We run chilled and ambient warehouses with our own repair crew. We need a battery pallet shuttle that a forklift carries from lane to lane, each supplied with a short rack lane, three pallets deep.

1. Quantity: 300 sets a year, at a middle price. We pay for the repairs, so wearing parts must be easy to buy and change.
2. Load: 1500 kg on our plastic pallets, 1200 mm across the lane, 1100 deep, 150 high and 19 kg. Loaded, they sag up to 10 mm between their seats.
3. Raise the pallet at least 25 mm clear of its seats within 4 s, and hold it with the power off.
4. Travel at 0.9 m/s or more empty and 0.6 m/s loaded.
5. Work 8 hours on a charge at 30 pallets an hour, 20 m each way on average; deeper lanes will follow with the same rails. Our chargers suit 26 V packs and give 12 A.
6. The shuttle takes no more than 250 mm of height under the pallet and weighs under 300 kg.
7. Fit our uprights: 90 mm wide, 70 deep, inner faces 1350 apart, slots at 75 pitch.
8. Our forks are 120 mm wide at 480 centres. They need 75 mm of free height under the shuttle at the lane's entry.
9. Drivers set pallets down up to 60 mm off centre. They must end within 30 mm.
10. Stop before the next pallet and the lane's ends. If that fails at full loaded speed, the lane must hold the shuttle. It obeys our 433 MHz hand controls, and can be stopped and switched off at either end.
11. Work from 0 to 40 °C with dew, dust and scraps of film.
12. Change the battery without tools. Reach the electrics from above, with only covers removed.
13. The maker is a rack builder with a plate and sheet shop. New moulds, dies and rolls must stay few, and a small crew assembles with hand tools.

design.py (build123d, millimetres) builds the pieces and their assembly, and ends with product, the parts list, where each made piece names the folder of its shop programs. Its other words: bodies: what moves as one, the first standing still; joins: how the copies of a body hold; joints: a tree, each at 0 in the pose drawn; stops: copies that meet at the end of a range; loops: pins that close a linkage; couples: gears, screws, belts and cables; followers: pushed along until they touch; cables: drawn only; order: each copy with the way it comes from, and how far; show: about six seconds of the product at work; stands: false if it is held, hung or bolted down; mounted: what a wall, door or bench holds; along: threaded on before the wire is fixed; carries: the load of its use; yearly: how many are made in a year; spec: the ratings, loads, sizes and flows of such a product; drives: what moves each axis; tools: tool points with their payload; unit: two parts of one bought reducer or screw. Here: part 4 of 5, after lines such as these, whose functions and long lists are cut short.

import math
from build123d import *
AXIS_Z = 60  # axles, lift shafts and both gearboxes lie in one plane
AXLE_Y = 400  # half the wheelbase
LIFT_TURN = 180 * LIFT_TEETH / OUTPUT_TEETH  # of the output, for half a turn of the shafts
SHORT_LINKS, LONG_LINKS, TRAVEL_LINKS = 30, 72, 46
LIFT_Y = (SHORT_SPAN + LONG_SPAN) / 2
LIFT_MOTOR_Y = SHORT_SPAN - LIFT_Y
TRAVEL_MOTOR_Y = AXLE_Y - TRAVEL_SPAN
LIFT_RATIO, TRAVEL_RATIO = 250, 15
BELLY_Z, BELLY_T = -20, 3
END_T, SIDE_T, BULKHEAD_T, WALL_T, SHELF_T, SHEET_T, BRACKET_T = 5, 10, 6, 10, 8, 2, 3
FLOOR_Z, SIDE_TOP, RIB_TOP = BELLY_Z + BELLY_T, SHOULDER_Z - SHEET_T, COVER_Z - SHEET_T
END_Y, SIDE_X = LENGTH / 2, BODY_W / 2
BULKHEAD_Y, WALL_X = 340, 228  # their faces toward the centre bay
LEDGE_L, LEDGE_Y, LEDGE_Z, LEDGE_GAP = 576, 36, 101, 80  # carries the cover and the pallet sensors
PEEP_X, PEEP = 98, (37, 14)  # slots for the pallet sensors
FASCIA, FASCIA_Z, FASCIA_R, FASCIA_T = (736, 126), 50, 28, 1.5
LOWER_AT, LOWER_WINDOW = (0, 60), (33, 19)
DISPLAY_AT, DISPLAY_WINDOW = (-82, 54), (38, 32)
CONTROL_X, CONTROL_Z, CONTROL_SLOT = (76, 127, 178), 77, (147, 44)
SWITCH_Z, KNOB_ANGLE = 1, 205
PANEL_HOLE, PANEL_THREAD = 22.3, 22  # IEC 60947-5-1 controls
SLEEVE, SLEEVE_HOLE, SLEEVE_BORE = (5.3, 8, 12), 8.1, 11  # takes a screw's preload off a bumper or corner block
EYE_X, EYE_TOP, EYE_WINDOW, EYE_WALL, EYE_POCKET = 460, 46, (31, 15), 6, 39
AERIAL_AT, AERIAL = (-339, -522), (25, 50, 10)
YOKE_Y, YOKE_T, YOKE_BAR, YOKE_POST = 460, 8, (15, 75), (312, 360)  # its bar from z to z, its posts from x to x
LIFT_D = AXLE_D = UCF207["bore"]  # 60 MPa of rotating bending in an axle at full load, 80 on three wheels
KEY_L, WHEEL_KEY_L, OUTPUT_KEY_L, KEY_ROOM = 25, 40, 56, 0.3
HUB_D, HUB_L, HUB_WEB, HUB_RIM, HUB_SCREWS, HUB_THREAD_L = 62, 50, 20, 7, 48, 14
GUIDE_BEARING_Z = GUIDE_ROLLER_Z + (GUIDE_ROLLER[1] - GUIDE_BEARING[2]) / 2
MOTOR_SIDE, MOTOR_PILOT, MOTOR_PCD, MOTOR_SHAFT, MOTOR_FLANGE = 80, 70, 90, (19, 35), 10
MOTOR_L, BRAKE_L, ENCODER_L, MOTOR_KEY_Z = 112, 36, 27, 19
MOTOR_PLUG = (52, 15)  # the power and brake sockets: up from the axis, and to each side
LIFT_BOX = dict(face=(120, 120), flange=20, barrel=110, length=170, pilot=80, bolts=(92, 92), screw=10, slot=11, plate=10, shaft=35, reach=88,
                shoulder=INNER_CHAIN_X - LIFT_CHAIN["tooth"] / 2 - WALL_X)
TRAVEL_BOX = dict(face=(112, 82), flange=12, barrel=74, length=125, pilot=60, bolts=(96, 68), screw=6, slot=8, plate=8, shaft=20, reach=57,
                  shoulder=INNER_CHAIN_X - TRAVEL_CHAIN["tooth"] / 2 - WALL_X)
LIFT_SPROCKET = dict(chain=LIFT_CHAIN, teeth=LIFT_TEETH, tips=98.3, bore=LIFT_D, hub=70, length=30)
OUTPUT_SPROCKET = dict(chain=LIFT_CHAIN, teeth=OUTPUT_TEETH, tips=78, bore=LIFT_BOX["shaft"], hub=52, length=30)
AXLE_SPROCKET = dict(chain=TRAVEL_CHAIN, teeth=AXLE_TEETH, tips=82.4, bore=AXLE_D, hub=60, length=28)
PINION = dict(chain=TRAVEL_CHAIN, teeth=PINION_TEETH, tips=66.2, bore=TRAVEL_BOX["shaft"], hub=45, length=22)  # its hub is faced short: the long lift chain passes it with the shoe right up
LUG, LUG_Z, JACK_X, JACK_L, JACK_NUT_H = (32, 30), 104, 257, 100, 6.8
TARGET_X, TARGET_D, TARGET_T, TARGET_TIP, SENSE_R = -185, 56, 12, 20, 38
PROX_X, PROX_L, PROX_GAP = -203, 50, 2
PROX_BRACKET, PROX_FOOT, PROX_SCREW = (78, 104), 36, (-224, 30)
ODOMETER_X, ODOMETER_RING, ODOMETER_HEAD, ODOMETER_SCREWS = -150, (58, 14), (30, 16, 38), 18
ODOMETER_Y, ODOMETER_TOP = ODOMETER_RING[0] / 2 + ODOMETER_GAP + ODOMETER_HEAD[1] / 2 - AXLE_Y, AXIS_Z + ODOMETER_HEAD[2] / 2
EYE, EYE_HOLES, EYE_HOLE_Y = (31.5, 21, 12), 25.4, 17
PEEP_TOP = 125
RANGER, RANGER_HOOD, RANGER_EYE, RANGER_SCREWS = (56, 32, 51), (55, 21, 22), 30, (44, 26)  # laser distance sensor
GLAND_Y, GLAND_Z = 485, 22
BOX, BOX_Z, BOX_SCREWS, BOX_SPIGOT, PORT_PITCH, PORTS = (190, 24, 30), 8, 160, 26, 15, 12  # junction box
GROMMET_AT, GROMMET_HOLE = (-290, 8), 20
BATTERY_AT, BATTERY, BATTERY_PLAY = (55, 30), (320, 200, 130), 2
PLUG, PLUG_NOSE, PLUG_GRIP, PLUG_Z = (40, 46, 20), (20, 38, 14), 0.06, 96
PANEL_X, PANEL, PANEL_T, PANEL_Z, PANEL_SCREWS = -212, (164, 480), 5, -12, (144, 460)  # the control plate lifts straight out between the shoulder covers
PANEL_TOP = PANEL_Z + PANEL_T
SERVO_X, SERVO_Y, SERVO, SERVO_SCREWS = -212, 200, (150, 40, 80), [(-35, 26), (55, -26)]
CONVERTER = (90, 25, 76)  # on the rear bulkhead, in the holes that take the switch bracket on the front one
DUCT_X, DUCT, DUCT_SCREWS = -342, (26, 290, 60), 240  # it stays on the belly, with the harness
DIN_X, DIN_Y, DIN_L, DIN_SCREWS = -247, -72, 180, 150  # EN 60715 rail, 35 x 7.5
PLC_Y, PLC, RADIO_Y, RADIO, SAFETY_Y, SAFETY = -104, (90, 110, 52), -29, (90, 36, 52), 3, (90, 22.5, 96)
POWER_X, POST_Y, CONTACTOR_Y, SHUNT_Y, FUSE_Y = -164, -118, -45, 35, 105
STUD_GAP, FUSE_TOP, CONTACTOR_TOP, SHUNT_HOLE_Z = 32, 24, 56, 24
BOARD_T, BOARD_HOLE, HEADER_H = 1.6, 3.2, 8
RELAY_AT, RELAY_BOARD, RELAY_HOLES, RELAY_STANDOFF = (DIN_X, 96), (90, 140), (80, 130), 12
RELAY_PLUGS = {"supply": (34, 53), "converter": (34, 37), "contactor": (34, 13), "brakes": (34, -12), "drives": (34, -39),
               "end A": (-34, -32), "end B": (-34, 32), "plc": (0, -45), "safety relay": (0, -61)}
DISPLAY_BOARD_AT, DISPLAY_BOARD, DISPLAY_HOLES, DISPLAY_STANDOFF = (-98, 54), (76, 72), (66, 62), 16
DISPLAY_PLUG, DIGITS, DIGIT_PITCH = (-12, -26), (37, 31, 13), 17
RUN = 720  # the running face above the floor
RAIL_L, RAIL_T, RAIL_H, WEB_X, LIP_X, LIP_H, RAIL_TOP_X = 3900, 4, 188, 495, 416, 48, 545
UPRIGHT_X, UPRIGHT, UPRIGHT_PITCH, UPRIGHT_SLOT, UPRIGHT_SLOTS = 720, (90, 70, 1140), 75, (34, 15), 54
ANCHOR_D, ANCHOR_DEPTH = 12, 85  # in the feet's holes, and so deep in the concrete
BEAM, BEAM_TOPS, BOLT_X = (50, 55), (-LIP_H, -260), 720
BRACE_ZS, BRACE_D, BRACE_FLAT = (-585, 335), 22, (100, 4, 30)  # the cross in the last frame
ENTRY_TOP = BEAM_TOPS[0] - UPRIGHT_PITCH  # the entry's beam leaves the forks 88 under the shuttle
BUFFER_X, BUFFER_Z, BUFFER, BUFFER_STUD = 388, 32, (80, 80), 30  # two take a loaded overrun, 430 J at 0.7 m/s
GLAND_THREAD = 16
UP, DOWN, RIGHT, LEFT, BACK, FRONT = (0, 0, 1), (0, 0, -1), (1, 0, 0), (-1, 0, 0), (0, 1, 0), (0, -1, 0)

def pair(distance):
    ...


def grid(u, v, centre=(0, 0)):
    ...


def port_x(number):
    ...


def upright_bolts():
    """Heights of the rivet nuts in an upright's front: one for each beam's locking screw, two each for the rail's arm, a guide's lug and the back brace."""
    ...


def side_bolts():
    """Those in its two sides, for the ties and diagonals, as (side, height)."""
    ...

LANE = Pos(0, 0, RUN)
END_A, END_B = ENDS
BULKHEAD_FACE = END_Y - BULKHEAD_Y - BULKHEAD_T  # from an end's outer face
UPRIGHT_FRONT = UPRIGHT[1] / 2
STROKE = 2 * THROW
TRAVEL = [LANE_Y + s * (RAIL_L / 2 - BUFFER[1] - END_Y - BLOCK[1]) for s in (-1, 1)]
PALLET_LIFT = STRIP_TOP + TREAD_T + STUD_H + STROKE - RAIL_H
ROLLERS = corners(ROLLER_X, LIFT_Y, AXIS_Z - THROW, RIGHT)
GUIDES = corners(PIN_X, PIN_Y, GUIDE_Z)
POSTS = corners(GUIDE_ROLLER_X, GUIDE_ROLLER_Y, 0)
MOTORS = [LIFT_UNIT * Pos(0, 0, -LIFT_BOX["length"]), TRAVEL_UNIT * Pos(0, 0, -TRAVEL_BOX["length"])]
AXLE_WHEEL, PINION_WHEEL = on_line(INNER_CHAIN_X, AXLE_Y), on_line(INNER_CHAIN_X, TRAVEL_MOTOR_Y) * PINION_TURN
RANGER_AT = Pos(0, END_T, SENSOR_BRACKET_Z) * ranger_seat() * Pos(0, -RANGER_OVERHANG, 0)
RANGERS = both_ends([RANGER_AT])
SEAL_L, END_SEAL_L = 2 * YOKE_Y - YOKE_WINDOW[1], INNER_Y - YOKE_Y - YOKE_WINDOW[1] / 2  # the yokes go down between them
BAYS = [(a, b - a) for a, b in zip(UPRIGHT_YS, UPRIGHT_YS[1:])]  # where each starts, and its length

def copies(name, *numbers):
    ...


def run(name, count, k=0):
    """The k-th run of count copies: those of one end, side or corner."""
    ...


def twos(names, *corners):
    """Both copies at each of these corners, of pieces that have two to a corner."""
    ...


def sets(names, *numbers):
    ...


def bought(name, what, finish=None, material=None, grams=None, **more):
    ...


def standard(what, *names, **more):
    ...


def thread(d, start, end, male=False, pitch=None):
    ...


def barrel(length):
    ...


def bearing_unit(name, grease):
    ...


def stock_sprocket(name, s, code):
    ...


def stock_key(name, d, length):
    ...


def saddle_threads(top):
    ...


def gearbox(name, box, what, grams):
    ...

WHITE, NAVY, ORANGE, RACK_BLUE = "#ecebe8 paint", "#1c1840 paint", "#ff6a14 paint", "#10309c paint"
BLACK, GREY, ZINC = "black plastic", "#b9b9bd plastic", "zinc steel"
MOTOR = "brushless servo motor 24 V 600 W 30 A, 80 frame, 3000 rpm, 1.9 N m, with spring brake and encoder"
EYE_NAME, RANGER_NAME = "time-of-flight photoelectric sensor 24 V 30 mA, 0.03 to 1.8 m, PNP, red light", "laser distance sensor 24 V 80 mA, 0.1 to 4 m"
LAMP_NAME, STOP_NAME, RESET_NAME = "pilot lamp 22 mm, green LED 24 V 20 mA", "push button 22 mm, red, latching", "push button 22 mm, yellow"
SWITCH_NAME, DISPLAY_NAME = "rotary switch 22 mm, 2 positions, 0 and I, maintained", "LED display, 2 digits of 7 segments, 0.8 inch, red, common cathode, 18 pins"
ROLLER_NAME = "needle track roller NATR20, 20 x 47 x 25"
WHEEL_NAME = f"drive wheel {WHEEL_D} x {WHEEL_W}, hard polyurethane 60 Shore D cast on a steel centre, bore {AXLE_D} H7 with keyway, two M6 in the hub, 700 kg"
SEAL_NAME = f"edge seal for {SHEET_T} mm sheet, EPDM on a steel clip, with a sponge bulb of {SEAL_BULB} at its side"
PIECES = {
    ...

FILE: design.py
    **bearing_unit("Lift", "sealed and greased for life"), **bearing_unit("Axle", "with grease nipple"),
    **bought("Wheel hub", WHEEL_NAME, "blackened steel", "steel", threads=[thread(6, (0, y, HUB_L), (0, y, HUB_L - HUB_THREAD_L)) for y in pair(HUB_SCREWS)]),
    **bought("Wheel", WHEEL_NAME, "#b5651d plastic", "polyurethane"),
    **bought("Track roller inner ring", ROLLER_NAME, "steel", "bearing steel 100Cr6"),
    **bought("Track roller outer ring", ROLLER_NAME, "steel", "bearing steel 100Cr6"),
    **standard("BEARING 6202", "Guide bearing inner ring", "Guide bearing outer ring"),
    **bought("Guide bush", "flanged sintered bronze bush 25 x 32 x 25, flange 39 x 3.5, ISO 2795", "bronze", "sintered bronze"),
    **bought("Circlip", "shaft circlip DIN 471 20 x 1.2, groove 19 x 1.3", "blackened steel", "spring steel", flexible=True),
    **bought("Bore circlip", "bore circlip DIN 472 35 x 1.5, groove 37 x 1.6", "blackened steel", "spring steel", flexible=True),
    **stock_key("Eccentric key", LIFT_D, KEY_L), **stock_key("Lift sprocket key", LIFT_D, KEY_L), **stock_key("Output key", LIFT_D, OUTPUT_KEY_L),
    **stock_key("Wheel key", AXLE_D, WHEEL_KEY_L), **stock_key("Axle sprocket key", AXLE_D, KEY_L),
    **stock_key("Pinion key", PINION["bore"], KEY_L), **stock_key("Motor key", MOTOR_SHAFT[0], KEY_L),
    **stock_sprocket("Output sprocket", OUTPUT_SPROCKET, "10B-1"),
    **stock_sprocket("Lift sprocket", LIFT_SPROCKET, "10B-1"), **stock_sprocket("Axle sprocket", AXLE_SPROCKET, "08B-1"),
    **stock_sprocket("Pinion", PINION, "08B-1"),
    **bought("Short lift chain", f"roller chain 10B-1, simplex, {SHORT_LINKS} pitches", "steel", "steel", 450),
    **bought("Long lift chain", f"roller chain 10B-1, simplex, {LONG_LINKS} pitches", "steel", "steel", 1080),
    **bought("Travel chain", f"roller chain 08B-1, simplex, {TRAVEL_LINKS} pitches", "steel", "steel", 410),
    **gearbox("Lift", LIFT_BOX, f"planetary gearbox {LIFT_RATIO}:1, size 120, 3 stages, 340 N m", (5600, 3600, 300)),
    **gearbox("Travel", TRAVEL_BOX, f"planetary gearbox {TRAVEL_RATIO}:1, size 80, 2 stages, 100 N m", (1900, 1100, 200)),
    **bought("Motor housing", MOTOR, "black paint", "aluminium", 700), **bought("Motor stator", MOTOR, "copper", "steel", 1400),
    **bought("Motor rotor", MOTOR, "steel", "steel", 800),
    **bought("Motor brake", MOTOR, "black paint", "steel", 750), **bought("Motor encoder", MOTOR, BLACK, "ABS", 150),

    **bought("Light sensor", EYE_NAME, BLACK, "ABS", 18), **bought("Light sensor lens", EYE_NAME, "#e0201a plastic", "acrylic", 1),
    **bought("Distance sensor", RANGER_NAME, BLACK, "ABS", 110,
             threads=[thread(4, (x, RANGER_SCREWS[1], 0), (x, RANGER_SCREWS[1], 9)) for x in pair(RANGER_SCREWS[0])]),
    **bought("Distance sensor window", RANGER_NAME, "#70100e plastic", "acrylic", 2),
    **bought("Proximity switch", "inductive proximity switch M12 x 1, 24 V 10 mA, PNP, 4 mm", "nickel",
             "brass", 25, threads=[thread(12, (0, 0, -0.5), (0, 0, 6 - PROX_L), True, 1)]),
    **bought("Odometer ring", f"magnetic encoder ring, bore {AXLE_D}, 64 poles", "blackened steel", "steel",
             threads=[thread(6, (ODOMETER_RING[0] / 2, 0, 0), (AXLE_D / 2, 0, 0))]),
    **bought("Odometer head", "magnetic encoder read head 24 V 40 mA", BLACK, "ABS", 30, threads=[thread(4, (x, 0, 0), (x, 0, -9)) for x in pair(ODOMETER_SCREWS)]),
    **bought("Run lamp", LAMP_NAME, "#12803c plastic", "PA6", 22, threads=barrel(20)), **bought("Run lamp lens", LAMP_NAME, "#c8f8d4 plastic", "PC", 3),
    **bought("Stop button", STOP_NAME, "chrome", "zinc", 30, threads=barrel(20)), **bought("Stop button cap", STOP_NAME, "#e8323c plastic", "PC", 3),
    **bought("Reset button", RESET_NAME, "chrome", "zinc", 30, threads=barrel(20)), **bought("Reset button cap", RESET_NAME, "#e6c828 plastic", "PC", 3),
    **bought("Power switch", SWITCH_NAME, GREY, "PA6", 25, threads=barrel(20)), **bought("Power switch knob", SWITCH_NAME, GREY, "PA6", 12),
    **bought("Contact block", "contact block 1 NO + 2 NC, 24 V 6 A, for 22 mm controls", "dark grey plastic",
             "PA6", 25, threads=[thread(PANEL_THREAD, (0, 0, -14), (0, 0, -20), pitch=1.5)]),
    **{name: bought(name, "panel nut M22 x 1.5", BLACK, "PA6", threads=[thread(PANEL_THREAD, (0, 0, 0), (0, 0, 5), pitch=1.5)])[name]
       for name in ("Panel nut", "Socket nut")},
    **bought("Charging socket", "panel socket 22 mm, 3 poles, 60 V 15 A", "nickel", "zinc", 35, threads=barrel(20)),
    **bought("Display", DISPLAY_NAME, "#400c10 plastic", "PC", 9), **bought("Display segments", DISPLAY_NAME, "#ff5a50 plastic", "PC"),
    **bought("Junction box", "sensor junction box, 12 sockets M8, 24 V 6 A", "dark grey plastic", "PA6",
             240, threads=[thread(4, (x, 0, 0), (x, -9, 0)) for x in pair(BOX_SCREWS)]),
    **bought("Grommet", "grommet for a 20 hole in a 6 panel, bore 14", "black rubber", "rubber"),
    **bought("Cover seal", f"{SEAL_NAME}, {SEAL_L:g} long", "black rubber", "rubber EPDM"),
    **bought("End seal", f"{SEAL_NAME}, {END_SEAL_L:g} long", "black rubber", "rubber EPDM"),
    **bought("Cable gland", "cable gland M16 x 1.5, for cable 3 to 7", BLACK, "PA6", threads=[thread(GLAND_THREAD, (0, 0, 0), (0, 0, -9), True, 1.5)]),
    **bought("Aerial", "low-profile aerial 433 MHz, stud M12 x 1", GREY, "ABS", 30, threads=[thread(12, (0, 0, 0), (0, 0, 14), True, 1)]),
    **bought("Battery", "lithium-ion battery 26 V 60 Ah 100 A, with protection board, thermistors and a fused charging input", "dark grey paint", "steel", 18000),
    **bought("Sleeve", f"steel spacer sleeve {SLEEVE[1]} x {SLEEVE[0]} x {SLEEVE[2]}", ZINC, "steel"),
    **bought("Battery plug", "battery plug 2 poles 120 A, keyed, with charging contacts", "red plastic", "PC", 90),
    **bought("Servo drive", "servo drive 24 V, 30 A, 60 A peak, with two safe torque off inputs", "black paint", "aluminium", 650),
    **bought("Contactor", "DC contactor 100 A, coil 24 V 0.3 A, with a mirror contact (NC)", BLACK, "PA6", 420),
    **bought("Converter", "DC/DC converter, 18 to 36 V in, 24 V 4 A out, potted", "aluminium", "aluminium", 300),
    **bought("Main fuse", "bolt-down fuse 80 A 58 V in its holder", BLACK, "PA6", 70),
    **bought("Current sensor", "Hall current sensor 100 A, 24 V 25 mA", "blue plastic", "PA6", 50),
    **bought("Minus post", "terminal post M8, 150 A", BLACK, "PA6", 60),
    **bought("PLC", "PLC 24 V 0.3 A, 24 inputs, 16 outputs, CAN", GREY, "ABS", 380),
    **bought("Radio receiver", "radio receiver 433 MHz, 24 V 50 mA", GREY, "ABS", 120),
    **bought("Safety relay", "safety relay 24 V 0.1 A, two channels with cross-fault detection, monitored manual reset, 3 NO of 6 A", "yellow plastic", "PA6", 190),
    **bought("DIN rail", f"DIN rail EN 60715 35 x 7.5, {DIN_L} long", ZINC, "steel"),
    **bought("Cable duct", f"slotted cable duct 25 x {DUCT[2]}, {DUCT[1]} long", GREY, "PVC"),

    **bought("Upright", "pallet rack upright 90 x 70 with foot plate and rivet nuts M8", RACK_BLUE, "steel",
             threads=[thread(8, (0, -UPRIGHT_FRONT, z), (0, 12 - UPRIGHT_FRONT, z)) for z in upright_bolts()]
             + [thread(8, (s * UPRIGHT[0] / 2, 0, z), (s * (UPRIGHT[0] / 2 - 12), 0, z)) for s, z in side_bolts()]),
    **bought("Floor anchor", f"concrete anchor {ANCHOR_D} with flanged hexagon head, zinc plated, set {ANCHOR_DEPTH} deep in the floor (drawn down to the floor)", ZINC, "steel"),
    **bought("Rail beam", "pallet rack box beam 1350, S355, wall 4, with three-hook connectors and two rail saddles", ORANGE, "steel", threads=saddle_threads(BEAM_TOPS[0])),
    **bought("Entry beam", "pallet rack box beam 1350, S355, wall 4, with three-hook connectors and two tall rail saddles", ORANGE, "steel", threads=saddle_threads(ENTRY_TOP)),
    **bought("Beam", "pallet rack box beam 1350, wall 1.5", ORANGE, "steel"), **bought("Tie", "pallet rack frame tie 30 x 40", RACK_BLUE, "steel"),
    **bought("Short tie", "pallet rack frame tie 30 x 40, one bay", RACK_BLUE, "steel"),
    **bought("Short diagonal", f"pallet rack frame diagonal 30 x 40, for a bay of {BAYS[0][1]}", RACK_BLUE, "steel"),
    **bought("Diagonal", f"pallet rack frame diagonal 30 x 40, for a bay of {BAYS[1][1]}", RACK_BLUE, "steel"),
    **bought("Back brace", f"pallet rack cross brace, tube {BRACE_D} x 1.5 with flattened ends", ORANGE, "steel", 2700),
    **bought("Buffer", f"cellular polyurethane crane buffer {BUFFER[0]} x {BUFFER[1]}, 400 J in 60 of stroke, on a steel plate with stud M12", "black rubber", "polyurethane foam",
             400, threads=[thread(12, (0, 0, 0), (0, 0, -BUFFER_STUD), True)]),
    # A pallet may sag 12 at most between the rails, or the lowered strips don't pass under it.
    **bought("Pallet", "plastic racking pallet 1200 x 1100 x 150, steel-reinforced", "#4a90e2 plastic", "HDPE", 19000),

    # The sensor brackets' screws, and all without a locking nut, go in with medium threadlocker, except those of the hatch
    **standard("ISO4762 M3x6", "Display screw", "Relay board screw"), **standard("ISO4762 M3x16", "Light sensor screw"),
    **standard("ISO4762 M4x8", "Foot screw"), **standard("ISO4762 M4x12", "Distance sensor screw", "Odometer screw", "Junction box screw"),
    **standard("ISO4762 M5x10", "Switch bracket screw"), **standard("ISO4762 M5x12", "Plate screw"), **standard("ISO4762 M5x16", "Sensor housing screw"),
    **standard("ISO4762 M5x20", "Sleeve screw"), **standard("ISO4762 M5x30", "Converter screw"),
    **standard("ISO4762 M6x20", "Motor screw"), **standard("ISO4762 M6x30", "Travel gearbox screw"),
    **standard("ISO4762 M8x30", "Shoe screw"), **standard(f"ISO4017 M8x{JACK_L}", "Jack screw"), **standard("ISO4762 M8x50", "Guide block screw"),
    **standard("ISO4762 M10x30", "Pin screw"), **standard("ISO4762 M10x40", "Lift gearbox screw"), **standard("ISO4762 M12x30", "Axle bearing screw"),
    **standard("ISO4762 M12x45", "Lift bearing screw"), **standard("ISO7040 M12", "Lift bearing nut", "Buffer nut"), **standard("ISO7040 M4", "Sensor bracket nut"),
    **bought("Hatch screw", "captive knurled panel screw M5 x 12, knob 20", ZINC, "steel", threads=[thread(5, (0, 0, -2), (0, 0, -12), True)]),
    **standard("ISO7380 M4x8", "Cover screw", "Fascia screw", finish=ZINC), **standard("ISO7380 M4x6", "Duct and rail screw", finish=ZINC),
    **standard("ISO7380 M4x16", "Sensor bracket screw", finish=ZINC), **standard("ISO7380 M5x10", "Shoulder screw", finish=ZINC),
    **standard("ISO7380 M8x16", "Beam screw", "Arm screw", "Guide lug screw", "Lip screw", "Brace screw", finish=ZINC),
    **standard("ISO7380 M8x20", "End stop screw", finish=ZINC), **standard("ISO10642 M6x20", "Rail screw", finish=ZINC),
    **standard("ISO7380 M8x40", "Tie screw", "Diagonal screw", finish=ZINC), **standard("ISO7380 M10x25", "Wheel screw"), **standard("ISO7380 M6x16", "Hub screw"),
    **standard("ISO10642 M4x8", "Tread screw", finish=ZINC), **standard("ISO10642 M8x25", "Eccentric screw", "Track screw"),
    **standard("ISO4026 M6x12", "Eccentric set screw"), **standard("ISO4026 M6x6", "Output set screw"),
    **standard("ISO4026 M6x10", "Target set screw", "Odometer set screw", "Lift sprocket set screw", "Pinion set screw", "Axle sprocket set screw"),
    **standard("ISO7089 M3", "Light sensor washer"), **standard("ISO7089 M5", "Sleeve washer"), **standard("ISO7089 M10", "Pin washer"),
    **standard("ISO4032 M8", "Jack nut"), **standard("ISO4035 M12x1", "Switch nut", "Aerial nut"), **standard("CLINCH M5", "Hatch nut"),
    **standard("STANDOFF M5x8", "Plate standoff"), **standard("STANDOFF M3x12", "Relay standoff"), **standard("STANDOFF M3x16", "Display standoff"),
    **bought("Roller bolt", "hex flange bolt M8 x 50, class 8.8, zinc plated, DIN 6921", ZINC, "steel", threads=[thread(8, (0, 0, -28), (0, 0, -50), True)]),
    **standard("serrated flange nut M8, class 8, zinc plated, DIN 6923", "Roller nut", "End stop nut",
               finish=ZINC, material="steel", threads=[thread(8, (0, 0, 0), (0, 0, 8))]),
    **bought("Rail nut", "serrated flange nut M6, class 8, zinc plated, DIN 6923", ZINC, "steel", threads=[thread(6, (0, 0, 0), (0, 0, 6))]),
}

# ---- what moves as one
FORE, AFT, ALL = (1, 4), (2, 3), (1, 2, 3, 4)  # corners
ON_LIFT_SHAFT = ("Lift bearing inner ring", "Eccentric", "Eccentric key", "Eccentric set screw", "Eccentric screw", "Track roller inner ring", "Circlip")
ON_AXLE = ("Axle bearing inner ring", "Wheel hub", "Wheel", "Wheel key", "End washer", "Wheel screw")
TWO_ON_LIFT_SHAFT, TWO_ON_AXLE = ("Lift bearing set screw",), ("Axle bearing set screw", "Hub screw")
RACK = {"Upright": 10, "Floor anchor": 20, "Rail beam": 3, "Beam": 3, "Entry beam": 1, "Beam screw": 14, "Tie": 4, "Tie screw": 20, "Short tie": 2,
        "Short diagonal": 2, "Diagonal": 4, "Diagonal screw": 16, "Back brace": 1, "Brace screw": 4, "Rail arm": 8, "Arm screw": 16, "Lip screw": 8,
        "Rail": 2, "Rail screw": 8, "Rail nut": 8, "End stop": 4, "Stop cheek": 8, "End stop screw": 16, "End stop nut": 16, "Buffer": 4, "Buffer nut": 4,
        "Entry guide": 2, "Guide tube": 2, "Guide lug": 4, "Guide lug screw": 8}
LIFTED = {"Strip channel": 2, "Strip floor": 2, "Yoke": 2, "Strip cap": 4, "Track pad": 4, "Pin pad": 4, "Tread plate": 2, "Tread screw": 16,
          "Roller track": 4, "Track screw": 8, "Guide pin": 4, "Pin washer": 4, "Pin screw": 4}
CHASSIS = {
    1: ("Belly pan", "Drive wall", "Jack lug", "Switch bracket", "Lift gearbox case", "Travel gearbox case",
        "Nut plate", "Lift nut plate", "Converter", "Short lift chain", "Long lift chain", "Travel chain", "Chain shoe", "Jack screw",
        "Jack nut", "Odometer lug", "Odometer head", "Centre cover", "Hatch gasket", "Battery hatch", "Fascia A", "Fascia B", "Name plate",
        "Charging socket", "Socket nut", "Display board", "Display", "Display segments", "Aerial",
        "Aerial nut", "Battery", "Battery plug", "Control plate", "Minus post", "Contactor", "Current sensor",
        "Main fuse", "Cable duct", "DIN rail", "PLC", "Radio receiver", "Safety relay", "Relay board"),
    2: ("Side plate", "End plate", "Bulkhead", "Cover ledge", "Battery wall", "Battery stop", "Switch bracket screw",
        "Proximity switch", "Motor housing", "Motor stator", "Motor brake", "Motor encoder",
        "Shoe screw", "Odometer screw", "Shoulder cover", "Right sensor housing", "Left sensor housing",
        "Sensor bracket", "Distance sensor", "Distance sensor window", "Run lamp", "Run lamp lens",
        "Stop button", "Stop button cap", "Reset button", "Reset button cap", "Power switch",
        "Power switch knob", "Junction box", "Grommet", "Servo drive", "Cover seal", "Fork pad", "Converter screw"),
    4: ("Corner shelf", "Corner rib", "Lift bearing housing", "Lift bearing outer ring", "Axle bearing housing",
        "Axle bearing outer ring", "Switch nut", "Lift gearbox screw", "Travel gearbox screw", "Roller post",
        "Guide bearing inner ring", "Roller bolt", "Roller nut", "Guide block", "Guide bush", "Bumper", "Corner block",
        "Distance sensor screw", "Sensor bracket screw", "Sensor bracket nut", "Display standoff", "Display screw", "Junction box screw", "Hatch nut", "Hatch screw", "End seal",
        "Cable gland", "Plate standoff", "Plate screw", "Duct and rail screw", "Relay standoff", "Relay board screw"),
    6: ("Contact block", "Fascia screw"),
    8: ("Motor screw", "Guide block screw", "Shoulder screw", "Sensor housing screw", "Panel nut"),
    10: ("Cover screw", "Light sensor", "Light sensor lens"),
    12: ("Foot screw",),
    16: ("Lift bearing screw", "Lift bearing nut", "Axle bearing screw", "Sleeve", "Sleeve washer", "Sleeve screw"),
    20: ("Light sensor washer", "Light sensor screw"),
}
BODIES = {
    "lane": [copy for name, count in RACK.items() for copy in run(name, count)],
    "chassis": [copy for count, names in CHASSIS.items() for name in names for copy in run(name, count)],
    "front axle": ["Axle-1", "Odometer ring-1", "Odometer set screw-1", *sets(ON_AXLE, *FORE), *twos(TWO_ON_AXLE, *FORE)],
    "rear axle": ["Axle-2", "Axle sprocket-1", "Axle sprocket key-1", "Axle sprocket set screw-1", *sets(ON_AXLE, *AFT), *twos(TWO_ON_AXLE, *AFT)],
    "travel output": ["Travel gearbox output-1", "Pinion-1", "Pinion key-1", "Pinion set screw-1"],
    "travel rotor": ["Motor rotor-2", "Motor key-2", "Travel gearbox input-1"],
    "lift output": ["Lift gearbox output-1", "Output key-1", *sets(("Output sprocket", "Output set screw"), 1, 2)],
    "lift rotor": ["Motor rotor-1", "Motor key-1", "Lift gearbox input-1"],
    "front lift shaft": ["Lift shaft-1", "Lift sprocket-1", "Lift sprocket key-1", "Lift sprocket set screw-1",
                         "Lift target-1", "Target set screw-1", *sets(ON_LIFT_SHAFT, *FORE), *twos(TWO_ON_LIFT_SHAFT, *FORE)],
    "rear lift shaft": ["Lift shaft-2", "Lift sprocket-2", "Lift sprocket key-2", "Lift sprocket set screw-2",
                        *sets(ON_LIFT_SHAFT, *AFT), *twos(TWO_ON_LIFT_SHAFT, *AFT)],
    "lifting frame": [copy for name, count in LIFTED.items() for copy in run(name, count)],
    **{f"track roller {n}": [f"Track roller outer ring-{n}"] for n in ALL},
    **{f"guide roller {n}": [f"Guide roller-{n}", f"Guide bearing outer ring-{n}", f"Bore circlip-{n}"] for n in ALL},
    "pallet": ["Pallet-1"],
}


def joined(how, one, *others):
    return [[other, one, how] for other in others]


CORNER_PLATES = ("Corner shelf", "Corner rib")
JOINS = [
    *joined("weld", "Belly pan-1", "Drive wall-1", *sets(("Side plate", "End plate", "Bulkhead", "Battery wall", "Battery stop"), 1, 2)),
    *[join for n in (1, 2) for join in joined("weld", f"Side plate-{n}", *sets(("End plate", "Bulkhead"), 1, 2), *sets(CORNER_PLATES, 2 * n - 1, 2 * n))],
    *joined("weld", "End plate-1", "Cover ledge-1", *sets(CORNER_PLATES, *FORE)), *joined("weld", "End plate-2", "Cover ledge-2", *sets(CORNER_PLATES, *AFT)),
    *joined("weld", "Drive wall-1", "Jack lug-1", *sets(("Bulkhead", "Battery wall"), 1, 2)), ["Odometer lug-1", "Bulkhead-1", "weld"],
    *[join for k in (0, 1) for join in joined("weld", f"Strip channel-{k + 1}", f"Strip floor-{k + 1}", *run("Yoke", 2), *run("Strip cap", 2, k), *run("Track pad", 2, k))],
    *[join for n in (1, 2) for join in joined("weld", f"Strip floor-{n}", *run("Yoke", 2))],
    *[join for n in ALL for join in joined("weld", f"Pin pad-{n}", f"Strip cap-{n}", "Yoke-1" if n in FORE else "Yoke-2")],
    *[[f"{inner}-{n}", f"{outer}-{n}", how] for n in ALL for inner, outer, how in (
        ("Guide bush", "Guide block", "press"), ("Guide bearing outer ring", "Guide roller", "press"),
        ("Circlip", "Eccentric", "snap"), ("Bore circlip", "Guide roller", "snap"))],
    *[join for n in ALL for join in joined("weld", f"End stop-{n}", *copies("Stop cheek", n, n + 4))],
    *[join for k in (0, 1) for join in joined("weld", f"Entry guide-{k + 1}", f"Guide tube-{k + 1}", *run("Guide lug", 2, k))],
    *[join for k in (0, 1) for join in joined("clamp", f"Shoulder cover-{k + 1}", f"Cover seal-{k + 1}", *run("End seal", 2, k))],
    *joined("glue", "Belly pan-1", *run("Fork pad", 2)), ["Hatch gasket-1", "Centre cover-1", "glue"],
    *joined("press", "Belly pan-1", *run("Plate standoff", 4)), *joined("press", "Control plate-1", *run("Relay standoff", 4)),
    *joined("press", "End plate-1", *run("Display standoff", 4)), *[join for n in (1, 2) for join in joined("press", f"Battery wall-{n}", *copies("Hatch nut", n, n + 2))],
    *[[f"Grommet-{n}", f"Bulkhead-{n}", "snap"] for n in (1, 2)], *joined("snap", "DIN rail-1", "PLC-1", "Radio receiver-1", "Safety relay-1"),
    ["Name plate-1", "Fascia A-1", "glue"], ["Display-1", "Display board-1", "solder"],
    ["Battery plug-1", "Battery-1", "press"],  # it is pushed in by hand, and its sprung contacts latch it
    ["Battery-1", "Belly pan-1", "rests"],
]


def hinge(name, y, on_body="chassis", body=None, x=0, z=AXIS_Z, axis=RIGHT, **more):
    return {"name": name, "type": "hinge", "on": on_body, "moves": body or name, "at": [x, y, RUN + z], "axis": list(axis), **more}


def corner_point(places, n):
    return [round(value, 3) for value in places[n - 1].position]

JOINTS = [
    {"name": "travel", "type": "slide", "on": "lane", "moves": "chassis", "at": [0, 0, RUN], "axis": list(BACK), "range": TRAVEL, "lifts_off": True},
    hinge("front axle", -AXLE_Y), hinge("rear axle", AXLE_Y), hinge("travel output", TRAVEL_MOTOR_Y, x=WALL_X),
    hinge("travel rotor", TRAVEL_MOTOR_Y, x=WALL_X - TRAVEL_BOX["length"]),
    hinge("lift", LIFT_MOTOR_Y, body="lift output", x=WALL_X, range=[0, LIFT_TURN]), hinge("lift rotor", LIFT_MOTOR_Y, x=WALL_X - LIFT_BOX["length"]),
    hinge("front lift shaft", -LIFT_Y), hinge("rear lift shaft", LIFT_Y),
    *[{**hinge(f"track roller {n}", 0, "front lift shaft" if n in FORE else "rear lift shaft"), "at": corner_point(ROLLERS, n)} for n in ALL],
    *[{**hinge(f"guide roller {n}", 0, axis=UP), "at": corner_point([post * Pos(0, 0, GUIDE_BEARING_Z) for post in POSTS], n)} for n in ALL],
    {"name": "lifting frame", "type": "slide", "on": "chassis", "moves": "lifting frame", "at": corner_point(GUIDES, 1), "axis": list(UP), "range": [0, STROKE]},
    # The pallet lies loose: it travels with the shuttle only while it is lifted, and otherwise stays on the rails
    {"name": "pallet", "type": "slide", "on": "chassis", "moves": "pallet", "at": [0, 0, RUN + RAIL_H],
     "axis": list(UP), "range": [0, PALLET_LIFT], "lifts_off": True},
]


# ---- order of assembly
def put(names, way=UP, travel=200, **more):
    return {"put": [names] if isinstance(names, str) else list(names), "from": list(way), "travel": travel, **more}


def slid(names, *moves):
    """Its way out, as (direction, distance) for each move."""
    return {"put": [names] if isinstance(names, str) else list(names), "path": [[distance * part for part in way] for way, distance in moves]}


def group(name, *steps):
    return {"group": name, "steps": [step if isinstance(step, dict) else {"put": [step] if isinstance(step, str) else step} for step in steps]}


def opposite(way):
    return tuple(-part for part in way)


def weldment():
    yield {"put": ["Belly pan-1"]}
    for name, count in (("Side plate", 2), ("Bulkhead", 2), ("Drive wall", 1), ("End plate", 2), ("Corner rib", 4), ("Corner shelf", 4),
                        ("Cover ledge", 2), ("Battery wall", 2), ("Battery stop", 2), ("Jack lug", 1), ("Odometer lug", 1)):
        yield put(run(name, count))
    for n, way in ((1, FRONT), (2, BACK)):
        yield slid(copies("Hatch nut", n, n + 2), (DOWN, 10), (way, 40), (UP, 60))
    yield put(run("Plate standoff", 4), DOWN, 20)
    yield put(run("Display standoff", 4), FRONT, 30)
    yield put(run("Fork pad", 2), DOWN, 30)


def bearing(name, n):
    return sets([f"{name} bearing {part}" for part in ("housing", "outer ring", "inner ring")], n) + twos([f"{name} bearing set screw"], n)


def axle_bearings(k, out):
    for n in (2 * k + 1, 2 * k + 2):
        yield put(bearing("Axle", n), out, 130)
    yield put(run("Axle bearing screw", 8, k), out, 40)


def bearings():
    for k, out in enumerate((RIGHT, LEFT)):
        for n in (2 * k + 1, 2 * k + 2):
            yield slid(bearing("Lift", n), (opposite(out), 15), (UP, 200))
        yield put(run("Lift bearing screw", 8, k), out, 60)
        yield put(run("Lift bearing nut", 8, k), opposite(out), 30)
    yield from axle_bearings(1, LEFT)


def bulkhead_fittings():
    for k, inward in enumerate((BACK, FRONT)):
        yield slid(f"Junction box-{k + 1}", (opposite(inward), 20), (UP, 160))
        yield put(run("Junction box screw", 2, k), inward, 20)
        yield put(f"Grommet-{k + 1}", inward, 20)
    yield put("Converter-1")
    yield put(run("Converter screw", 2), FRONT, 40)
    yield put("Switch bracket-1")
    yield put(run("Switch bracket screw", 2), BACK, 20)
    for n in (1, 2):
        yield group(f"switch {n}", f"Proximity switch-{n}", put(f"Switch nut-{n}", RIGHT, 30))
        yield put(f"@switch {n}", LEFT, 40)
    yield put(copies("Switch nut", 3, 4), RIGHT, 20)


def drive_units():
    for k, name, output_key in ((0, "Lift", "Output key-1"), (1, "Travel", "Pinion key-1")):
        yield group(f"motor {k + 1}", sets([f"Motor {part}" for part in ("housing", "stator", "rotor", "brake", "encoder")], k + 1),
                    put(f"Motor key-{k + 1}", UP, 80))
        yield group(f"{name.lower()} unit", sets([f"{name} gearbox {part}" for part in ("case", "output", "input")], 1),
                    put(f"@motor {k + 1}", LEFT, 60), put(run("Motor screw", 4, k), LEFT, 200), put(output_key, RIGHT, 70))
    yield slid("@travel unit", (LEFT, 60), (UP, 200))
    yield slid("Nut plate-1", (RIGHT, 52), (UP, 200))
    yield slid(run("Travel gearbox screw", 4), (LEFT, 340), (UP, 200))
    yield slid("Pinion-1", (RIGHT, 32), (UP, 200))
    yield put("Pinion set screw-1", (PINION_WHEEL * Pos(1, 0, 0)).position - PINION_WHEEL.position, 150)
    yield slid("@lift unit", (LEFT, 90), (UP, 200))
    yield slid("Lift nut plate-1", (RIGHT, 79), (UP, 200))
    yield slid(run("Lift gearbox screw", 4), (LEFT, 380), (UP, 200))
    yield slid("Output sprocket-1", (RIGHT, 62), (UP, 200))
    yield slid("Output sprocket-2", (RIGHT, 32), (UP, 200))


def shafts():
    yield group("front axle", "Axle-1", put("Odometer ring-1", LEFT, 350), put("Odometer set screw-1", UP, 30))
    yield group("rear axle", "Axle-2", put("Axle sprocket key-1", UP, 30), put("Axle sprocket-1", RIGHT, 250), put("Axle sprocket set screw-1", UP, 30))
    yield put(["@front axle", "@rear axle"], RIGHT, 1000)
    yield from axle_bearings(0, RIGHT)
    yield slid("Odometer head-1", (RIGHT, 50), (UP, 120))
    yield put(run("Odometer screw", 2), UP, 60)
    for n, free_side in ((1, RIGHT), (2, LEFT)):  # one hand holds the sprocket while the other pushes the shaft through it
        yield put(f"Lift sprocket-{n}")
        yield put(f"Lift shaft-{n}", RIGHT, 1000)
        yield slid(f"Lift sprocket key-{n}", (free_side, 30), (UP, 200))
    yield slid("Lift target-1", (BACK, 60), (UP, 150))
    yield put(run("Output set screw", 2) + run("Lift sprocket set screw", 2) + ["Target set screw-1"], UP, 80)
    yield slid("Chain shoe-1", (BACK, 70), (UP, 150))
    yield slid(run("Shoe screw", 2), (LEFT, 40), (UP, 150))
    yield slid("Jack nut-1", (BACK, 40), (UP, 60))
    yield put("Jack screw-1", UP, 120)
    for chain in ("Short lift chain-1", "Long lift chain-1", "Travel chain-1"):
        yield {"put": [chain], "in_place": "threaded"}


def running_gear():
    yield put(run("Wheel key", 4))
    for n in ALL:
        yield group(f"guide {n}", f"Guide block-{n}", put(f"Guide bush-{n}", UP, 50))
        yield group(f"roller {n}", f"Guide roller-{n}", put(sets(("Guide bearing inner ring", "Guide bearing outer ring"), n), DOWN, 30),
                    put(f"Bore circlip-{n}", DOWN, 30), put(f"Roller post-{n}", DOWN, 30))
    for k, out in enumerate((RIGHT, LEFT)):
        near = (2 * k + 1, 2 * k + 2)
        for n in near:
            yield put(sets(("Wheel hub", "Wheel"), n), out, 80)
        for name in ("End washer", "Wheel screw", "Eccentric key", "Eccentric", "Eccentric screw"):
            yield put(copies(name, *near), out, 130)
        yield put(run("Hub screw", 4, k), out, 30)
        yield put(copies("Eccentric set screw", *near), UP, 80)
        yield put(copies("Cable gland", *near), out, 120)
        yield put([f"@guide {n}" for n in near])
        yield put(run("Guide block screw", 4, k), out, 80)


def end_face(k):
    n, out, inward = k + 1, (FRONT, BACK)[k], (BACK, FRONT)[k]
    eye = lambda number: sets(("Light sensor", "Light sensor lens"), number)
    for j, hand in enumerate(("Left", "Right")):
        yield group(f"corner sensor {2 * k + j + 1}", f"{hand} sensor housing-{n}", put(eye(7 + 2 * k + j), DOWN, 60),
                    *[put(run(name, 2, 6 + 2 * k + j), DOWN, 50) for name in ("Light sensor washer", "Light sensor screw")])
        yield put(f"@corner sensor {2 * k + j + 1}", out, 60)
        yield put(eye(1 + 2 * k + j))
    yield put(run("Sensor housing screw", 4, k), UP, 70)
    yield put(run("Light sensor washer", 4, k))
    yield slid(run("Light sensor screw", 4, k), (inward, 20), (UP, 50))
    yield group(f"centre sensors {n}", f"Sensor bracket-{n}", put(sets(("Distance sensor", "Distance sensor window"), n), UP, 80),
                put(run("Distance sensor screw", 2, k), (RANGERS[k] * Pos(DOWN)).position - RANGERS[k].position, 30),
                put(eye(5 + k), DOWN, 30), put(run("Light sensor washer", 2, 4 + k), DOWN, 30), put(run("Light sensor screw", 2, 4 + k), DOWN, 30))
    yield slid(f"@centre sensors {n}", (inward, 60), (UP, 120))
    yield put(f"Fascia {'AB'[k]}-1", out, 40)
    yield put(run("Fascia screw", 3, k) + run("Sensor bracket screw", 2, k), out, 30)
    yield slid(run("Sensor bracket nut", 2, k), (inward, 30), (UP, 120))
    yield put(run("Bumper", 2, k) + run("Corner block", 2, k), out, 50)
    for name in ("Sleeve", "Sleeve washer", "Sleeve screw"):
        yield put(run(name, 4, k) + run(name, 4, 2 + k), out, 50)
    for control in (("Run lamp", "Run lamp lens"), ("Stop button", "Stop button cap"), ("Reset button", "Reset button cap"), ("Power switch", "Power switch knob")):
        yield put(sets(control, n), out, 60)
    yield slid(run("Panel nut", 4, k), (inward, 60), (UP, 160))
    yield slid(run("Contact block", 3, k), (inward, 50), (UP, 160))


def electrics():
    yield put("Name plate-1", FRONT, 30)
    yield group("display", "Display board-1", put(["Display-1", "Display segments-1"], FRONT, 30))
    yield slid("@display", (BACK, 55), (UP, 130))
    yield slid(run("Display screw", 4), (BACK, 45), (UP, 130))
    yield put("Charging socket-1", BACK, 50)
    yield slid("Socket nut-1", (FRONT, 60), (UP, 130))
    yield put("Aerial-1", DOWN, 30)
    yield put("Aerial nut-1")
    yield put("Cable duct-1")
    yield put(run("Duct and rail screw", 2))
    yield group("controls", "Control plate-1", put(run("Relay standoff", 4), DOWN, 20),
                put([*run("Servo drive", 2), "Minus post-1", "Contactor-1", "Current sensor-1", "Main fuse-1", "DIN rail-1", "Relay board-1"], UP, 100),
                put(run("Foot screw", 12) + run("Duct and rail screw", 2, 1) + run("Relay board screw", 4), UP, 100),
                put(["PLC-1", "Radio receiver-1", "Safety relay-1"], UP, 150))


def top():
    yield put([f"@roller {n}" for n in ALL])
    yield put(run("Roller bolt", 4))
    yield put(run("Roller nut", 4), DOWN, 30)
    for k, inward in enumerate((LEFT, RIGHT)):
        yield group(f"shoulder {k + 1}", f"Shoulder cover-{k + 1}", put([f"Cover seal-{k + 1}", *run("End seal", 2, k)], inward, 20))
        yield put(f"@shoulder {k + 1}")
    yield put(run("Shoulder screw", 8))
    yield group("frame", run("Strip channel", 2),
                *[put(run(name, count), DOWN, 200) for name, count in
                  (("Track pad", 4), ("Yoke", 2), ("Strip cap", 4), ("Pin pad", 4), ("Strip floor", 2), ("Guide pin", 4), ("Roller track", 4))],
                put(run("Pin washer", 4), UP, 40), put(run("Pin screw", 4) + run("Track screw", 8), UP, 50))
    yield put("@frame", UP, 250)  # on 5 mm packers until its rollers are in; the pins' screws are drawn tight once the pins stand in their bushes
    for n, out in zip(ALL, (RIGHT, RIGHT, LEFT, LEFT)):
        yield put(sets(("Track roller inner ring", "Track roller outer ring"), n), out, 120)
        yield put(f"Circlip-{n}", out, 120)
    yield put(run("Tread plate", 2))
    yield put(run("Tread screw", 16))
    yield put("@controls")  # with the lift in place, as in service
    for name, count in (("Plate screw", 4), ("Centre cover", 1), ("Cover screw", 10), ("Hatch gasket", 1), ("Battery", 1)):
        yield put(run(name, count))
    yield slid("Battery plug-1", (LEFT, 22), (UP, 80))
    yield put("Battery hatch-1")
    yield put(run("Hatch screw", 4))


def lane():
    yield {"put": run("Upright", 10)}
    yield put(run("Floor anchor", 20), UP, 120)
    yield put(run("Tie", 2, 1), UP, 1000)
    yield slid(run("Rail beam", 3) + run("Beam", 3) + ["Entry beam-1"], (UP, 15), (FRONT, 100))
    yield put(run("Rail arm", 8), FRONT, 100)
    yield put(run("Beam screw", 14) + run("Arm screw", 16), FRONT, 30)
    yield put(run("Rail", 2), UP, 500)
    yield put(run("Tie", 2))
    yield put("Back brace-1", BACK, 50)
    yield put(run("Brace screw", 4), BACK, 30)
    for n, out in zip(ALL, (FRONT, BACK, BACK, FRONT)):
        yield group(f"stop weldment {n}", f"End stop-{n}", put(copies("Stop cheek", n, n + 4), opposite(out), 50))
        yield group(f"end stop {n}", f"@stop weldment {n}", put(f"Buffer-{n}", opposite(out), 50), put(f"Buffer nut-{n}", out, 40))
        yield put(f"@end stop {n}", out, 150)
    for k, out in enumerate((RIGHT, LEFT)):
        yield slid(run("Rail screw", 4, k) + run("Lip screw", 4, k), (opposite(out), 50), (UP, 600))
        yield put(run("Tie screw", 10, k), opposite(out), 50)
        yield put(sets(("Short tie", "Short diagonal"), k + 1) + copies("Diagonal", k + 1, k + 3), out, 80)
        yield put(run("Diagonal screw", 8, k), out, 50)
        yield put(run("End stop screw", 4, k) + run("End stop screw", 4, 2 + k), opposite(out), 20)
        yield slid(run("Rail nut", 4, k), (out, 60), (UP, 400))
        yield put(run("End stop nut", 4, k) + run("End stop nut", 4, 2 + k), out, 30)
        yield group(f"entry guide {k + 1}", f"Entry guide-{k + 1}", put(f"Guide tube-{k + 1}", out, 50), put(run("Guide lug", 2, k), out, 50))
        yield put(f"@entry guide {k + 1}", FRONT, 100)
    yield put(run("Guide lug screw", 8), FRONT, 30)


ORDER = [*lane(), group("shuttle", *weldment(), *bearings(), *bulkhead_fittings(), *drive_units(), *shafts(),
                        *running_gear(), *end_face(0), *end_face(1), *electrics(), *top()),
         put("@shuttle", UP, 500), put("Pallet-1", UP, 300)]


# ---- wiring: all of it lies on the chassis
def cable(d, finish, *points, frame=LANE):
    """A cable through corner points, which it rounds at four diameters' radius where there is room."""
    points = [(frame * Pos(*point)).position for point in points]
    ways = [(b - a).normalized() for a, b in zip(points, points[1:])]
    lengths = [(b - a).length for a, b in zip(points, points[1:])]
    lengths[0], lengths[-1] = 2 * lengths[0], 2 * lengths[-1]
    through = [(points[0], ways[0])]
    for k, corner in enumerate(points[1:-1]):
        back = min(4 * d * math.tan(math.radians(ways[k].get_angle(ways[k + 1])) / 2), 0.48 * lengths[k], 0.48 * lengths[k + 1])
        through += [(corner - ways[k] * back, ways[k]), (corner + ways[k + 1] * back, ways[k + 1])]
    through.append((points[-1], ways[-1]))
    return {"d": d, "finish": finish, "through": [["chassis", [round(v, 2) for v in point], [round(v, 3) for v in way]] for point, way in through]}


def to_port(number, *points, frame, d=4):
    """From a sensor or control of one end to a socket of its junction box."""
    x, y = port_x(number), BULKHEAD_FACE - BOX[1] - 14
    return cable(d, SIGNAL, *points, (x, y - 24, BOX_Z), (x, y, BOX_Z), frame=frame)


def under_yoke(x, y):
    """Down to the belly at y, and along it under the yoke."""
    return [(x, y, BELLY_RUN), (x, END_Y - YOKE_Y + 20, BELLY_RUN)]


def end_cables(end):
    eye_z, gland_y, eye_y, turn_y = EYE_TOP - EYE[2] / 2, END_Y - GLAND_Y, LEDGE_Y + EYE[2] / 2, 68
    for s, corner, pallet in ((-1, 1, 4), (1, PORTS, 9)):
        yield to_port(corner, (s * EYE_X, EYE_WALL + EYE[1], eye_z), (s * EYE_X, gland_y, eye_z), (s * 420, gland_y, GLAND_Z),
                      (s * 330, gland_y, GLAND_Z), *under_yoke(s * 270, gland_y), frame=end)
        yield to_port(pallet, (s * PEEP_X, eye_y, PEEP_TOP - EYE[1]), *under_yoke(s * PEEP_X, eye_y), frame=end)
    tail = tuple((RANGER_AT * Pos(-20, RANGER[1], 20)).position)
    yield to_port(5, tail, (tail[0], turn_y + 4, tail[2] - 4), *under_yoke(tail[0], turn_y + 4), frame=end)
    yield to_port(6, (0, END_T + EYE[1], LOWER_AT[1]), (0, 40, LOWER_AT[1]), (0, turn_y, 36), *under_yoke(0, turn_y), frame=end)
    lamp, stop, reset = CONTROL_X
    yield to_port(8, (lamp, 44, CONTROL_Z), (lamp, turn_y, CONTROL_Z), *under_yoke(lamp, turn_y), frame=end)
    yield cable(4, SIGNAL, *[(x, y, CONTROL_Z + 9) for x, y in ((reset - 9, 49), (reset - 9, turn_y), (stop + 9, turn_y), (stop + 9, 49))], frame=end)


def from_end(s, start, lane, *beyond):
    """From the back of a control at end A (s = -1) or B, across under the yoke and through the grommet, in one of four lanes."""
    (x, y, z), (u, v) = start, grid(6, 6)[lane]
    x, y, across, way = -s * x, s * (END_Y - y), s * (YOKE_Y + 18 - 6 * lane), GROMMET_AT[0] + u
    down = [(x, s * (END_Y - 68), z), (x, s * (END_Y - 68), GROMMET_AT[1] + v)] if z > 40 else []
    return cable(4, SIGNAL, (x, y, z), *down, (x - 26 * bool(down), across, GROMMET_AT[1] + v), (way, across, GROMMET_AT[1] + v), (way, s * 320, GROMMET_AT[1] + v), *beyond)


def by_duct(s, x, z, terminal, over):
    """Along the duct from end A (s = -1) or B, in the lane (x, z), and at the height over across to a terminal."""
    return [(DUCT_X + x, s * 170, z), (DUCT_X + x, terminal[1], z), (DUCT_X + x, terminal[1], over), *drop(terminal, over)]


def trunk_cables(s, plug, lane, plc_y):
    """From one end: its junction box's signals to the PLC; the box's supply, the power switch's two cores, and the six of the stop and reset buttons to the relay board."""
    yield cable(7, SIGNAL, (-5, s * TRUNK_Y, BOX_Z), (-5, s * 300, -6), (-316, s * 300, -6), (-319, s * 225, -6), *by_duct(s, 0, -6, plc_terminal(plc_y), 86))
    yield cable(5, PLUS, (5, s * TRUNK_Y, BOX_Z), (5, s * 288, -6), (-304, s * 288, -6), (-308, s * 222, -4), *by_duct(s, 8, 2, relay_plug(plug, -15 * s), 62))
    for k, start in enumerate(((9, 49, SWITCH_Z - 9), (CONTROL_X[1] - 9, 49, CONTROL_Z - 9))):
        yield from_end(s, start, lane + k, (-304, s * 255, 6 + 8 * k), (-310, s * 220, 8 + 8 * k), *by_duct(s, 8, 10 + 8 * k, relay_plug(plug, s * pair(15)[k]), 62))


def relay_plug(name, along=0, across=0):
    return (RELAY_AT[0] + RELAY_PLUGS[name][0] + across, RELAY_AT[1] + RELAY_PLUGS[name][1] + along, PANEL_Z + RELAY_STANDOFF + BOARD_T + HEADER_H)


def drop(point, z):
    """Comes down on a terminal from the height z."""
    return [(point[0], point[1], z), point]


def drive_terminal(k, name, shift=0):
    return (SERVO_X + DRIVE_TERMINALS[name], pair(2 * SERVO_Y)[k] - 3 + shift, PANEL_TOP + SERVO[2] + 6)


def plc_terminal(y, side=-1, size=PLC):
    """On the PLC, or on another module of the rail."""
    return (DIN_X + side * (size[0] - 16) / 2, y, PANEL_TOP + size[2] + 1.5)


def motor_point(k, *point):
    return tuple((LANE.inverse() * MOTORS[k] * Pos(*point)).position)


PLUS, MINUS, POWER, SIGNAL = "red rubber", "black rubber", "orange rubber", "grey rubber"
PLUG_X = BATTERY_AT[0] - BATTERY[0] / 2 - PLUG[0]
FUSE_OUT, FUSE_IN = (FUSE_Y + y for y in pair(STUD_GAP))
MAIN_OUT, MAIN_IN = (CONTACTOR_Y + y for y in pair(STUD_GAP))
MAIN_Z, SHUNT_Z, POST_Z = PANEL_TOP + CONTACTOR_TOP, PANEL_TOP + SHUNT_HOLE_Z, PANEL_TOP + FUSE_TOP + 8
PHASES, BRAKE_LEAD = (-5.5, 0, 5.5), (MOTOR_PLUG[0], -MOTOR_PLUG[1], -MOTOR_L - BRAKE_L)
CONVERTER_LEAD = (PROX_SCREW[0] - CONVERTER[0] / 2 + 10, BULKHEAD_Y - CONVERTER[1] - 8, AXIS_Z - CONVERTER[2] / 2 + 10)
ENCODER_LEAD = (0, 0, -MOTOR_L - BRAKE_L - ENCODER_L - 8)
DRIVE_TERMINALS = {"phases": 56, "plus": 35, "minus": 10, "encoder": -30, "torque off": -42, "CAN": -55}
BELLY_RUN = FLOOR_Z + 7
DISPLAY_LEAD = (DISPLAY_BOARD_AT[0] - DISPLAY_PLUG[0], DISPLAY_STANDOFF + BOARD_T + HEADER_H, DISPLAY_BOARD_AT[1] + DISPLAY_PLUG[1])
TRUNK_Y, PROX_TAIL = BULKHEAD_Y - BULKHEAD_T, TARGET_X - PROX_GAP - PROX_L

# Supply rails
#   Battery, 21 to 29.4 V, 100 A at most: plug, 80 A fuse, current sensor, contactor, then both servo drives (30 A each, 60 A peak) in 10 mm2; back by the minus post.
#   Pre-charge, 3 A at most: a relay and 10 ohms on the relay board fill the drives' capacitors before the contactor closes.
#   Power relay, battery volts, 17 mA: through the power switches of both ends in series. The shuttle is on only with both at I, and either at 0 keeps it off.
#   Control, 24 V, 4 A: from the main fuse through the relay board's own fuse and its power relay to the converter. This feeds the PLC (0.3 A), the radio,
#     both junction boxes (0.4 A each), the display board and the safety relay (0.1 A).
#   Stop loop, 24 V, two channels from the safety relay, each through a contact of both stop buttons. The relay finds a contact that doesn't open and
#     a core that is shorted, and stays off until a reset button has been pressed and let go. The contactor's mirror contact lies in the reset's way.
#   Safe outputs, 24 V, 1.5 A: two contacts of the safety relay feed the two safe torque off inputs of both drives. The third, which the PLC reads, feeds
#     the contactor's coil (0.3 A) and both brakes (0.5 A each) through three relays that the PLC works. So either stop button takes the torque and the
#     supply off the drives, and lets the brakes close.
#   Display, 5 V, 0.15 A: from the converter on the display board.
# Lift motor: three phases of 6 mm2 and its encoder to servo drive 1. Travel motor: likewise to servo drive 2.
# Both brakes: relay board, plug "brakes". Both drives: CAN to the PLC, safe torque off to the relay board's plug "drives".
# The relay board's plugs differ in their number of poles; only those of the two ends are alike, and they may change places.
# Light sensors, distance sensors, lamps and odometer: an M8 socket each of their end's junction box, whose trunks go to the PLC and to the relay board.
# Power switches and stop buttons: cables of their own to the relay board. Reset buttons: two cores of their stop button's cable. Display: five cores to the PLC.
# The leads of a button or switch end on its contact block, and those of the battery on its plug, with slack to draw it.
# Proximity switches, current sensor and radio receiver: PLC inputs. Aerial: radio receiver. Charging socket: the battery plug's charging contacts, 12 A.
CABLES = [
    cable(6, PLUS, (PLUG_X, 42, PLUG_Z), (POWER_X, 42, PLUG_Z), *drop((POWER_X, FUSE_IN, PANEL_TOP + FUSE_TOP + 6), PLUG_Z)),
    cable(6, PLUS, (POWER_X, FUSE_OUT - 5, SHUNT_Z), (POWER_X, 15, SHUNT_Z), (POWER_X, -6, MAIN_Z), (POWER_X, MAIN_IN + 6, MAIN_Z)),
    cable(6, PLUS, (POWER_X, MAIN_OUT, MAIN_Z + 6), (POWER_X, MAIN_OUT, 108), *drop(drive_terminal(0, "plus"), 108)),
    cable(6, PLUS, (POWER_X - 6, MAIN_OUT, MAIN_Z), (-196, MAIN_OUT, MAIN_Z), (-196, MAIN_OUT, 108), *drop(drive_terminal(1, "plus"), 108)),
    cable(6, MINUS, (PLUG_X, 18, PLUG_Z), (-182, 18, PLUG_Z), (-182, -80, PLUG_Z), *drop((POWER_X, POST_Y, POST_Z + 8), PLUG_Z)),
    cable(6, MINUS, (POWER_X - 6, POST_Y, POST_Z), (-194, POST_Y, POST_Z), (-194, POST_Y, 104), *drop(drive_terminal(0, "minus"), 104)),
    cable(6, MINUS, (POWER_X + 6, POST_Y, POST_Z), (-136, POST_Y, POST_Z), (-136, POST_Y, 72), (-136, -10, 72),
          (-190, 40, 72), (-190, 110, 72), (-198, 150, 104), *drop(drive_terminal(1, "minus"), 104)),
    *[cable(5, POWER, motor_point(k, MOTOR_PLUG[0], MOTOR_PLUG[1] - shift, -MOTOR_L), *drop(drive_terminal(k, "phases", shift), AXIS_Z + MOTOR_PLUG[0])) for k in (0, 1) for shift in PHASES],
    cable(5, SIGNAL, motor_point(0, *ENCODER_LEAD), (-242, LIFT_MOTOR_Y, AXIS_Z), (-242, LIFT_MOTOR_Y, 102), *drop(drive_terminal(0, "encoder"), 102)),
    cable(5, SIGNAL, motor_point(1, *ENCODER_LEAD), (-108, TRAVEL_MOTOR_Y, AXIS_Z), (-108, TRAVEL_MOTOR_Y, 102), (-205, TRAVEL_MOTOR_Y, 102), *drop(drive_terminal(1, "encoder"), 102)),
    cable(4, MINUS, motor_point(0, *BRAKE_LEAD), (-125, LIFT_MOTOR_Y + MOTOR_PLUG[1], 112), (-150, -125, 121), (-196, 20, 121), *drop(relay_plug("brakes", -4), 121)),
    cable(4, MINUS, motor_point(1, *BRAKE_LEAD), (-110, TRAVEL_MOTOR_Y + MOTOR_PLUG[1], 112), (-170, 205, 121), (-205, 120, 121), *drop(relay_plug("brakes", 4), 121)),
    cable(2.5, PLUS, *drop((POWER_X, FUSE_OUT, PANEL_TOP + FUSE_TOP + 6), 52)[::-1], *drop(relay_plug("supply", -2), 52)),
    cable(2.5, MINUS, (POWER_X, POST_Y + 6, POST_Z), (POWER_X, -90, POST_Z), (-188, -90, POST_Z), (-188, 151, POST_Z), *drop(relay_plug("supply", 2), POST_Z)),
    cable(4, SIGNAL, (POWER_X - 14, CONTACTOR_Y + 14, 10), (-195, -14, 10), (-195, 55, 10), (-195, 85, 28), *drop(relay_plug("contactor", 4), 28)),
    cable(2.5, PLUS, (POWER_X, MAIN_OUT - 6, MAIN_Z), (POWER_X, -80, MAIN_Z), (-195, -80, 40), (-195, 101, 40), *drop(relay_plug("contactor", -8), 40)),
    cable(5, PLUS, CONVERTER_LEAD, (CONVERTER_LEAD[0], 285, CONVERTER_LEAD[2]), (-218, 246, CONVERTER_LEAD[2]), (-218, 246, 92), *drop(relay_plug("converter"), 92)),
    *[cable(3, SIGNAL, *drop(drive_terminal(k, "torque off"), 102)[::-1], *way, *drop(relay_plug("drives", pair(11)[k]), 102))
      for k, way in enumerate(([(-254, -150, 102), (-226, 0, 102)], [(-236, 85, 102)]))],
    *[cable(5, SIGNAL, *drop(relay_plug("safety relay", across=12 * side), 114)[::-1], *drop(plc_terminal(SAFETY_Y, side, SAFETY), 114)) for side in (-1, 1)],
    cable(3, SIGNAL, (POWER_X, SHUNT_Y, SHUNT_Z + 16), (POWER_X, SHUNT_Y, 60), (-192, -5, 60), *drop(plc_terminal(-57, 1), 60)),
    cable(6, SIGNAL, *drop(relay_plug("plc"), 114)[::-1], (DIN_X, -30, 114), *drop(plc_terminal(-75, 1), 114)),
    cable(4, SIGNAL, *drop(plc_terminal(RADIO_Y - 8), 66)[::-1], *drop(plc_terminal(-64), 66)),
    cable(4, SIGNAL, *drop(drive_terminal(0, "CAN"), 100)[::-1], *drop(plc_terminal(-150), 100)),
    cable(4, SIGNAL, *drop(drive_terminal(1, "CAN"), 103)[::-1], (-267, -40, 103), *drop(plc_terminal(-78), 103)),
    cable(4, SIGNAL, (PROX_TAIL, -LIFT_Y, AXIS_Z + SENSE_R), (-312, -LIFT_Y, AXIS_Z + SENSE_R), (-312, -140, 90), *drop(plc_terminal(-140), 90)),
    cable(4, SIGNAL, (PROX_TAIL, -LIFT_Y, AXIS_Z - SENSE_R), (-275, -LIFT_Y, AXIS_Z - SENSE_R), (-300, -245, 34), (-312, -200, 72), (-312, -130, 72), *drop(plc_terminal(-130), 72)),
    cable(3, MINUS, (*AERIAL_AT, BELLY_Z + 14), (*AERIAL_AT, GROMMET_AT[1]), (-320, -490, 0), (GROMMET_AT[0] - 3, -430, 0), (GROMMET_AT[0] - 3, -380, GROMMET_AT[1] - 3),
          (GROMMET_AT[0] - 3, -322, GROMMET_AT[1] - 3), (-314, -255, 6), (-322, -215, 8), *by_duct(-1, -7, 10, plc_terminal(RADIO_Y + 8), 66)),
    *trunk_cables(-1, "end A", 2, -106), *trunk_cables(1, "end B", 0, -92), *end_cables(END_A), *end_cables(END_B),
    to_port(2, (ODOMETER_X, END_Y + ODOMETER_Y, ODOMETER_TOP - ODOMETER_HEAD[2]), (ODOMETER_X, END_Y + ODOMETER_Y, -6), (ODOMETER_X, 110, -6), (port_x(2), 100, -2), frame=END_A),
    from_end(-1, DISPLAY_LEAD, 1, (-314, -255, 14), (-322, -215, 18), *by_duct(-1, -7, 20, plc_terminal(-120), 78)),
    cable(7, POWER, (-DISPLAY_AT[0], END_Y + FASCIA_T - 26, DISPLAY_AT[1]), (-DISPLAY_AT[0], 497, DISPLAY_AT[1]), (-DISPLAY_AT[0], 497, 0),
          (40, 466, -3), (GROMMET_AT[0] + 3, 466, -3), (GROMMET_AT[0] + 3, 420, 0), (GROMMET_AT[0] + 3, 380, GROMMET_AT[1]), (GROMMET_AT[0] + 3, 250, GROMMET_AT[1]),
          (-122, 250, GROMMET_AT[1]), (-122, 120, GROMMET_AT[1]), (-122, 120, PLUG_Z), (-122, BATTERY_AT[1] + PLUG[1] / 2, PLUG_Z)),
]
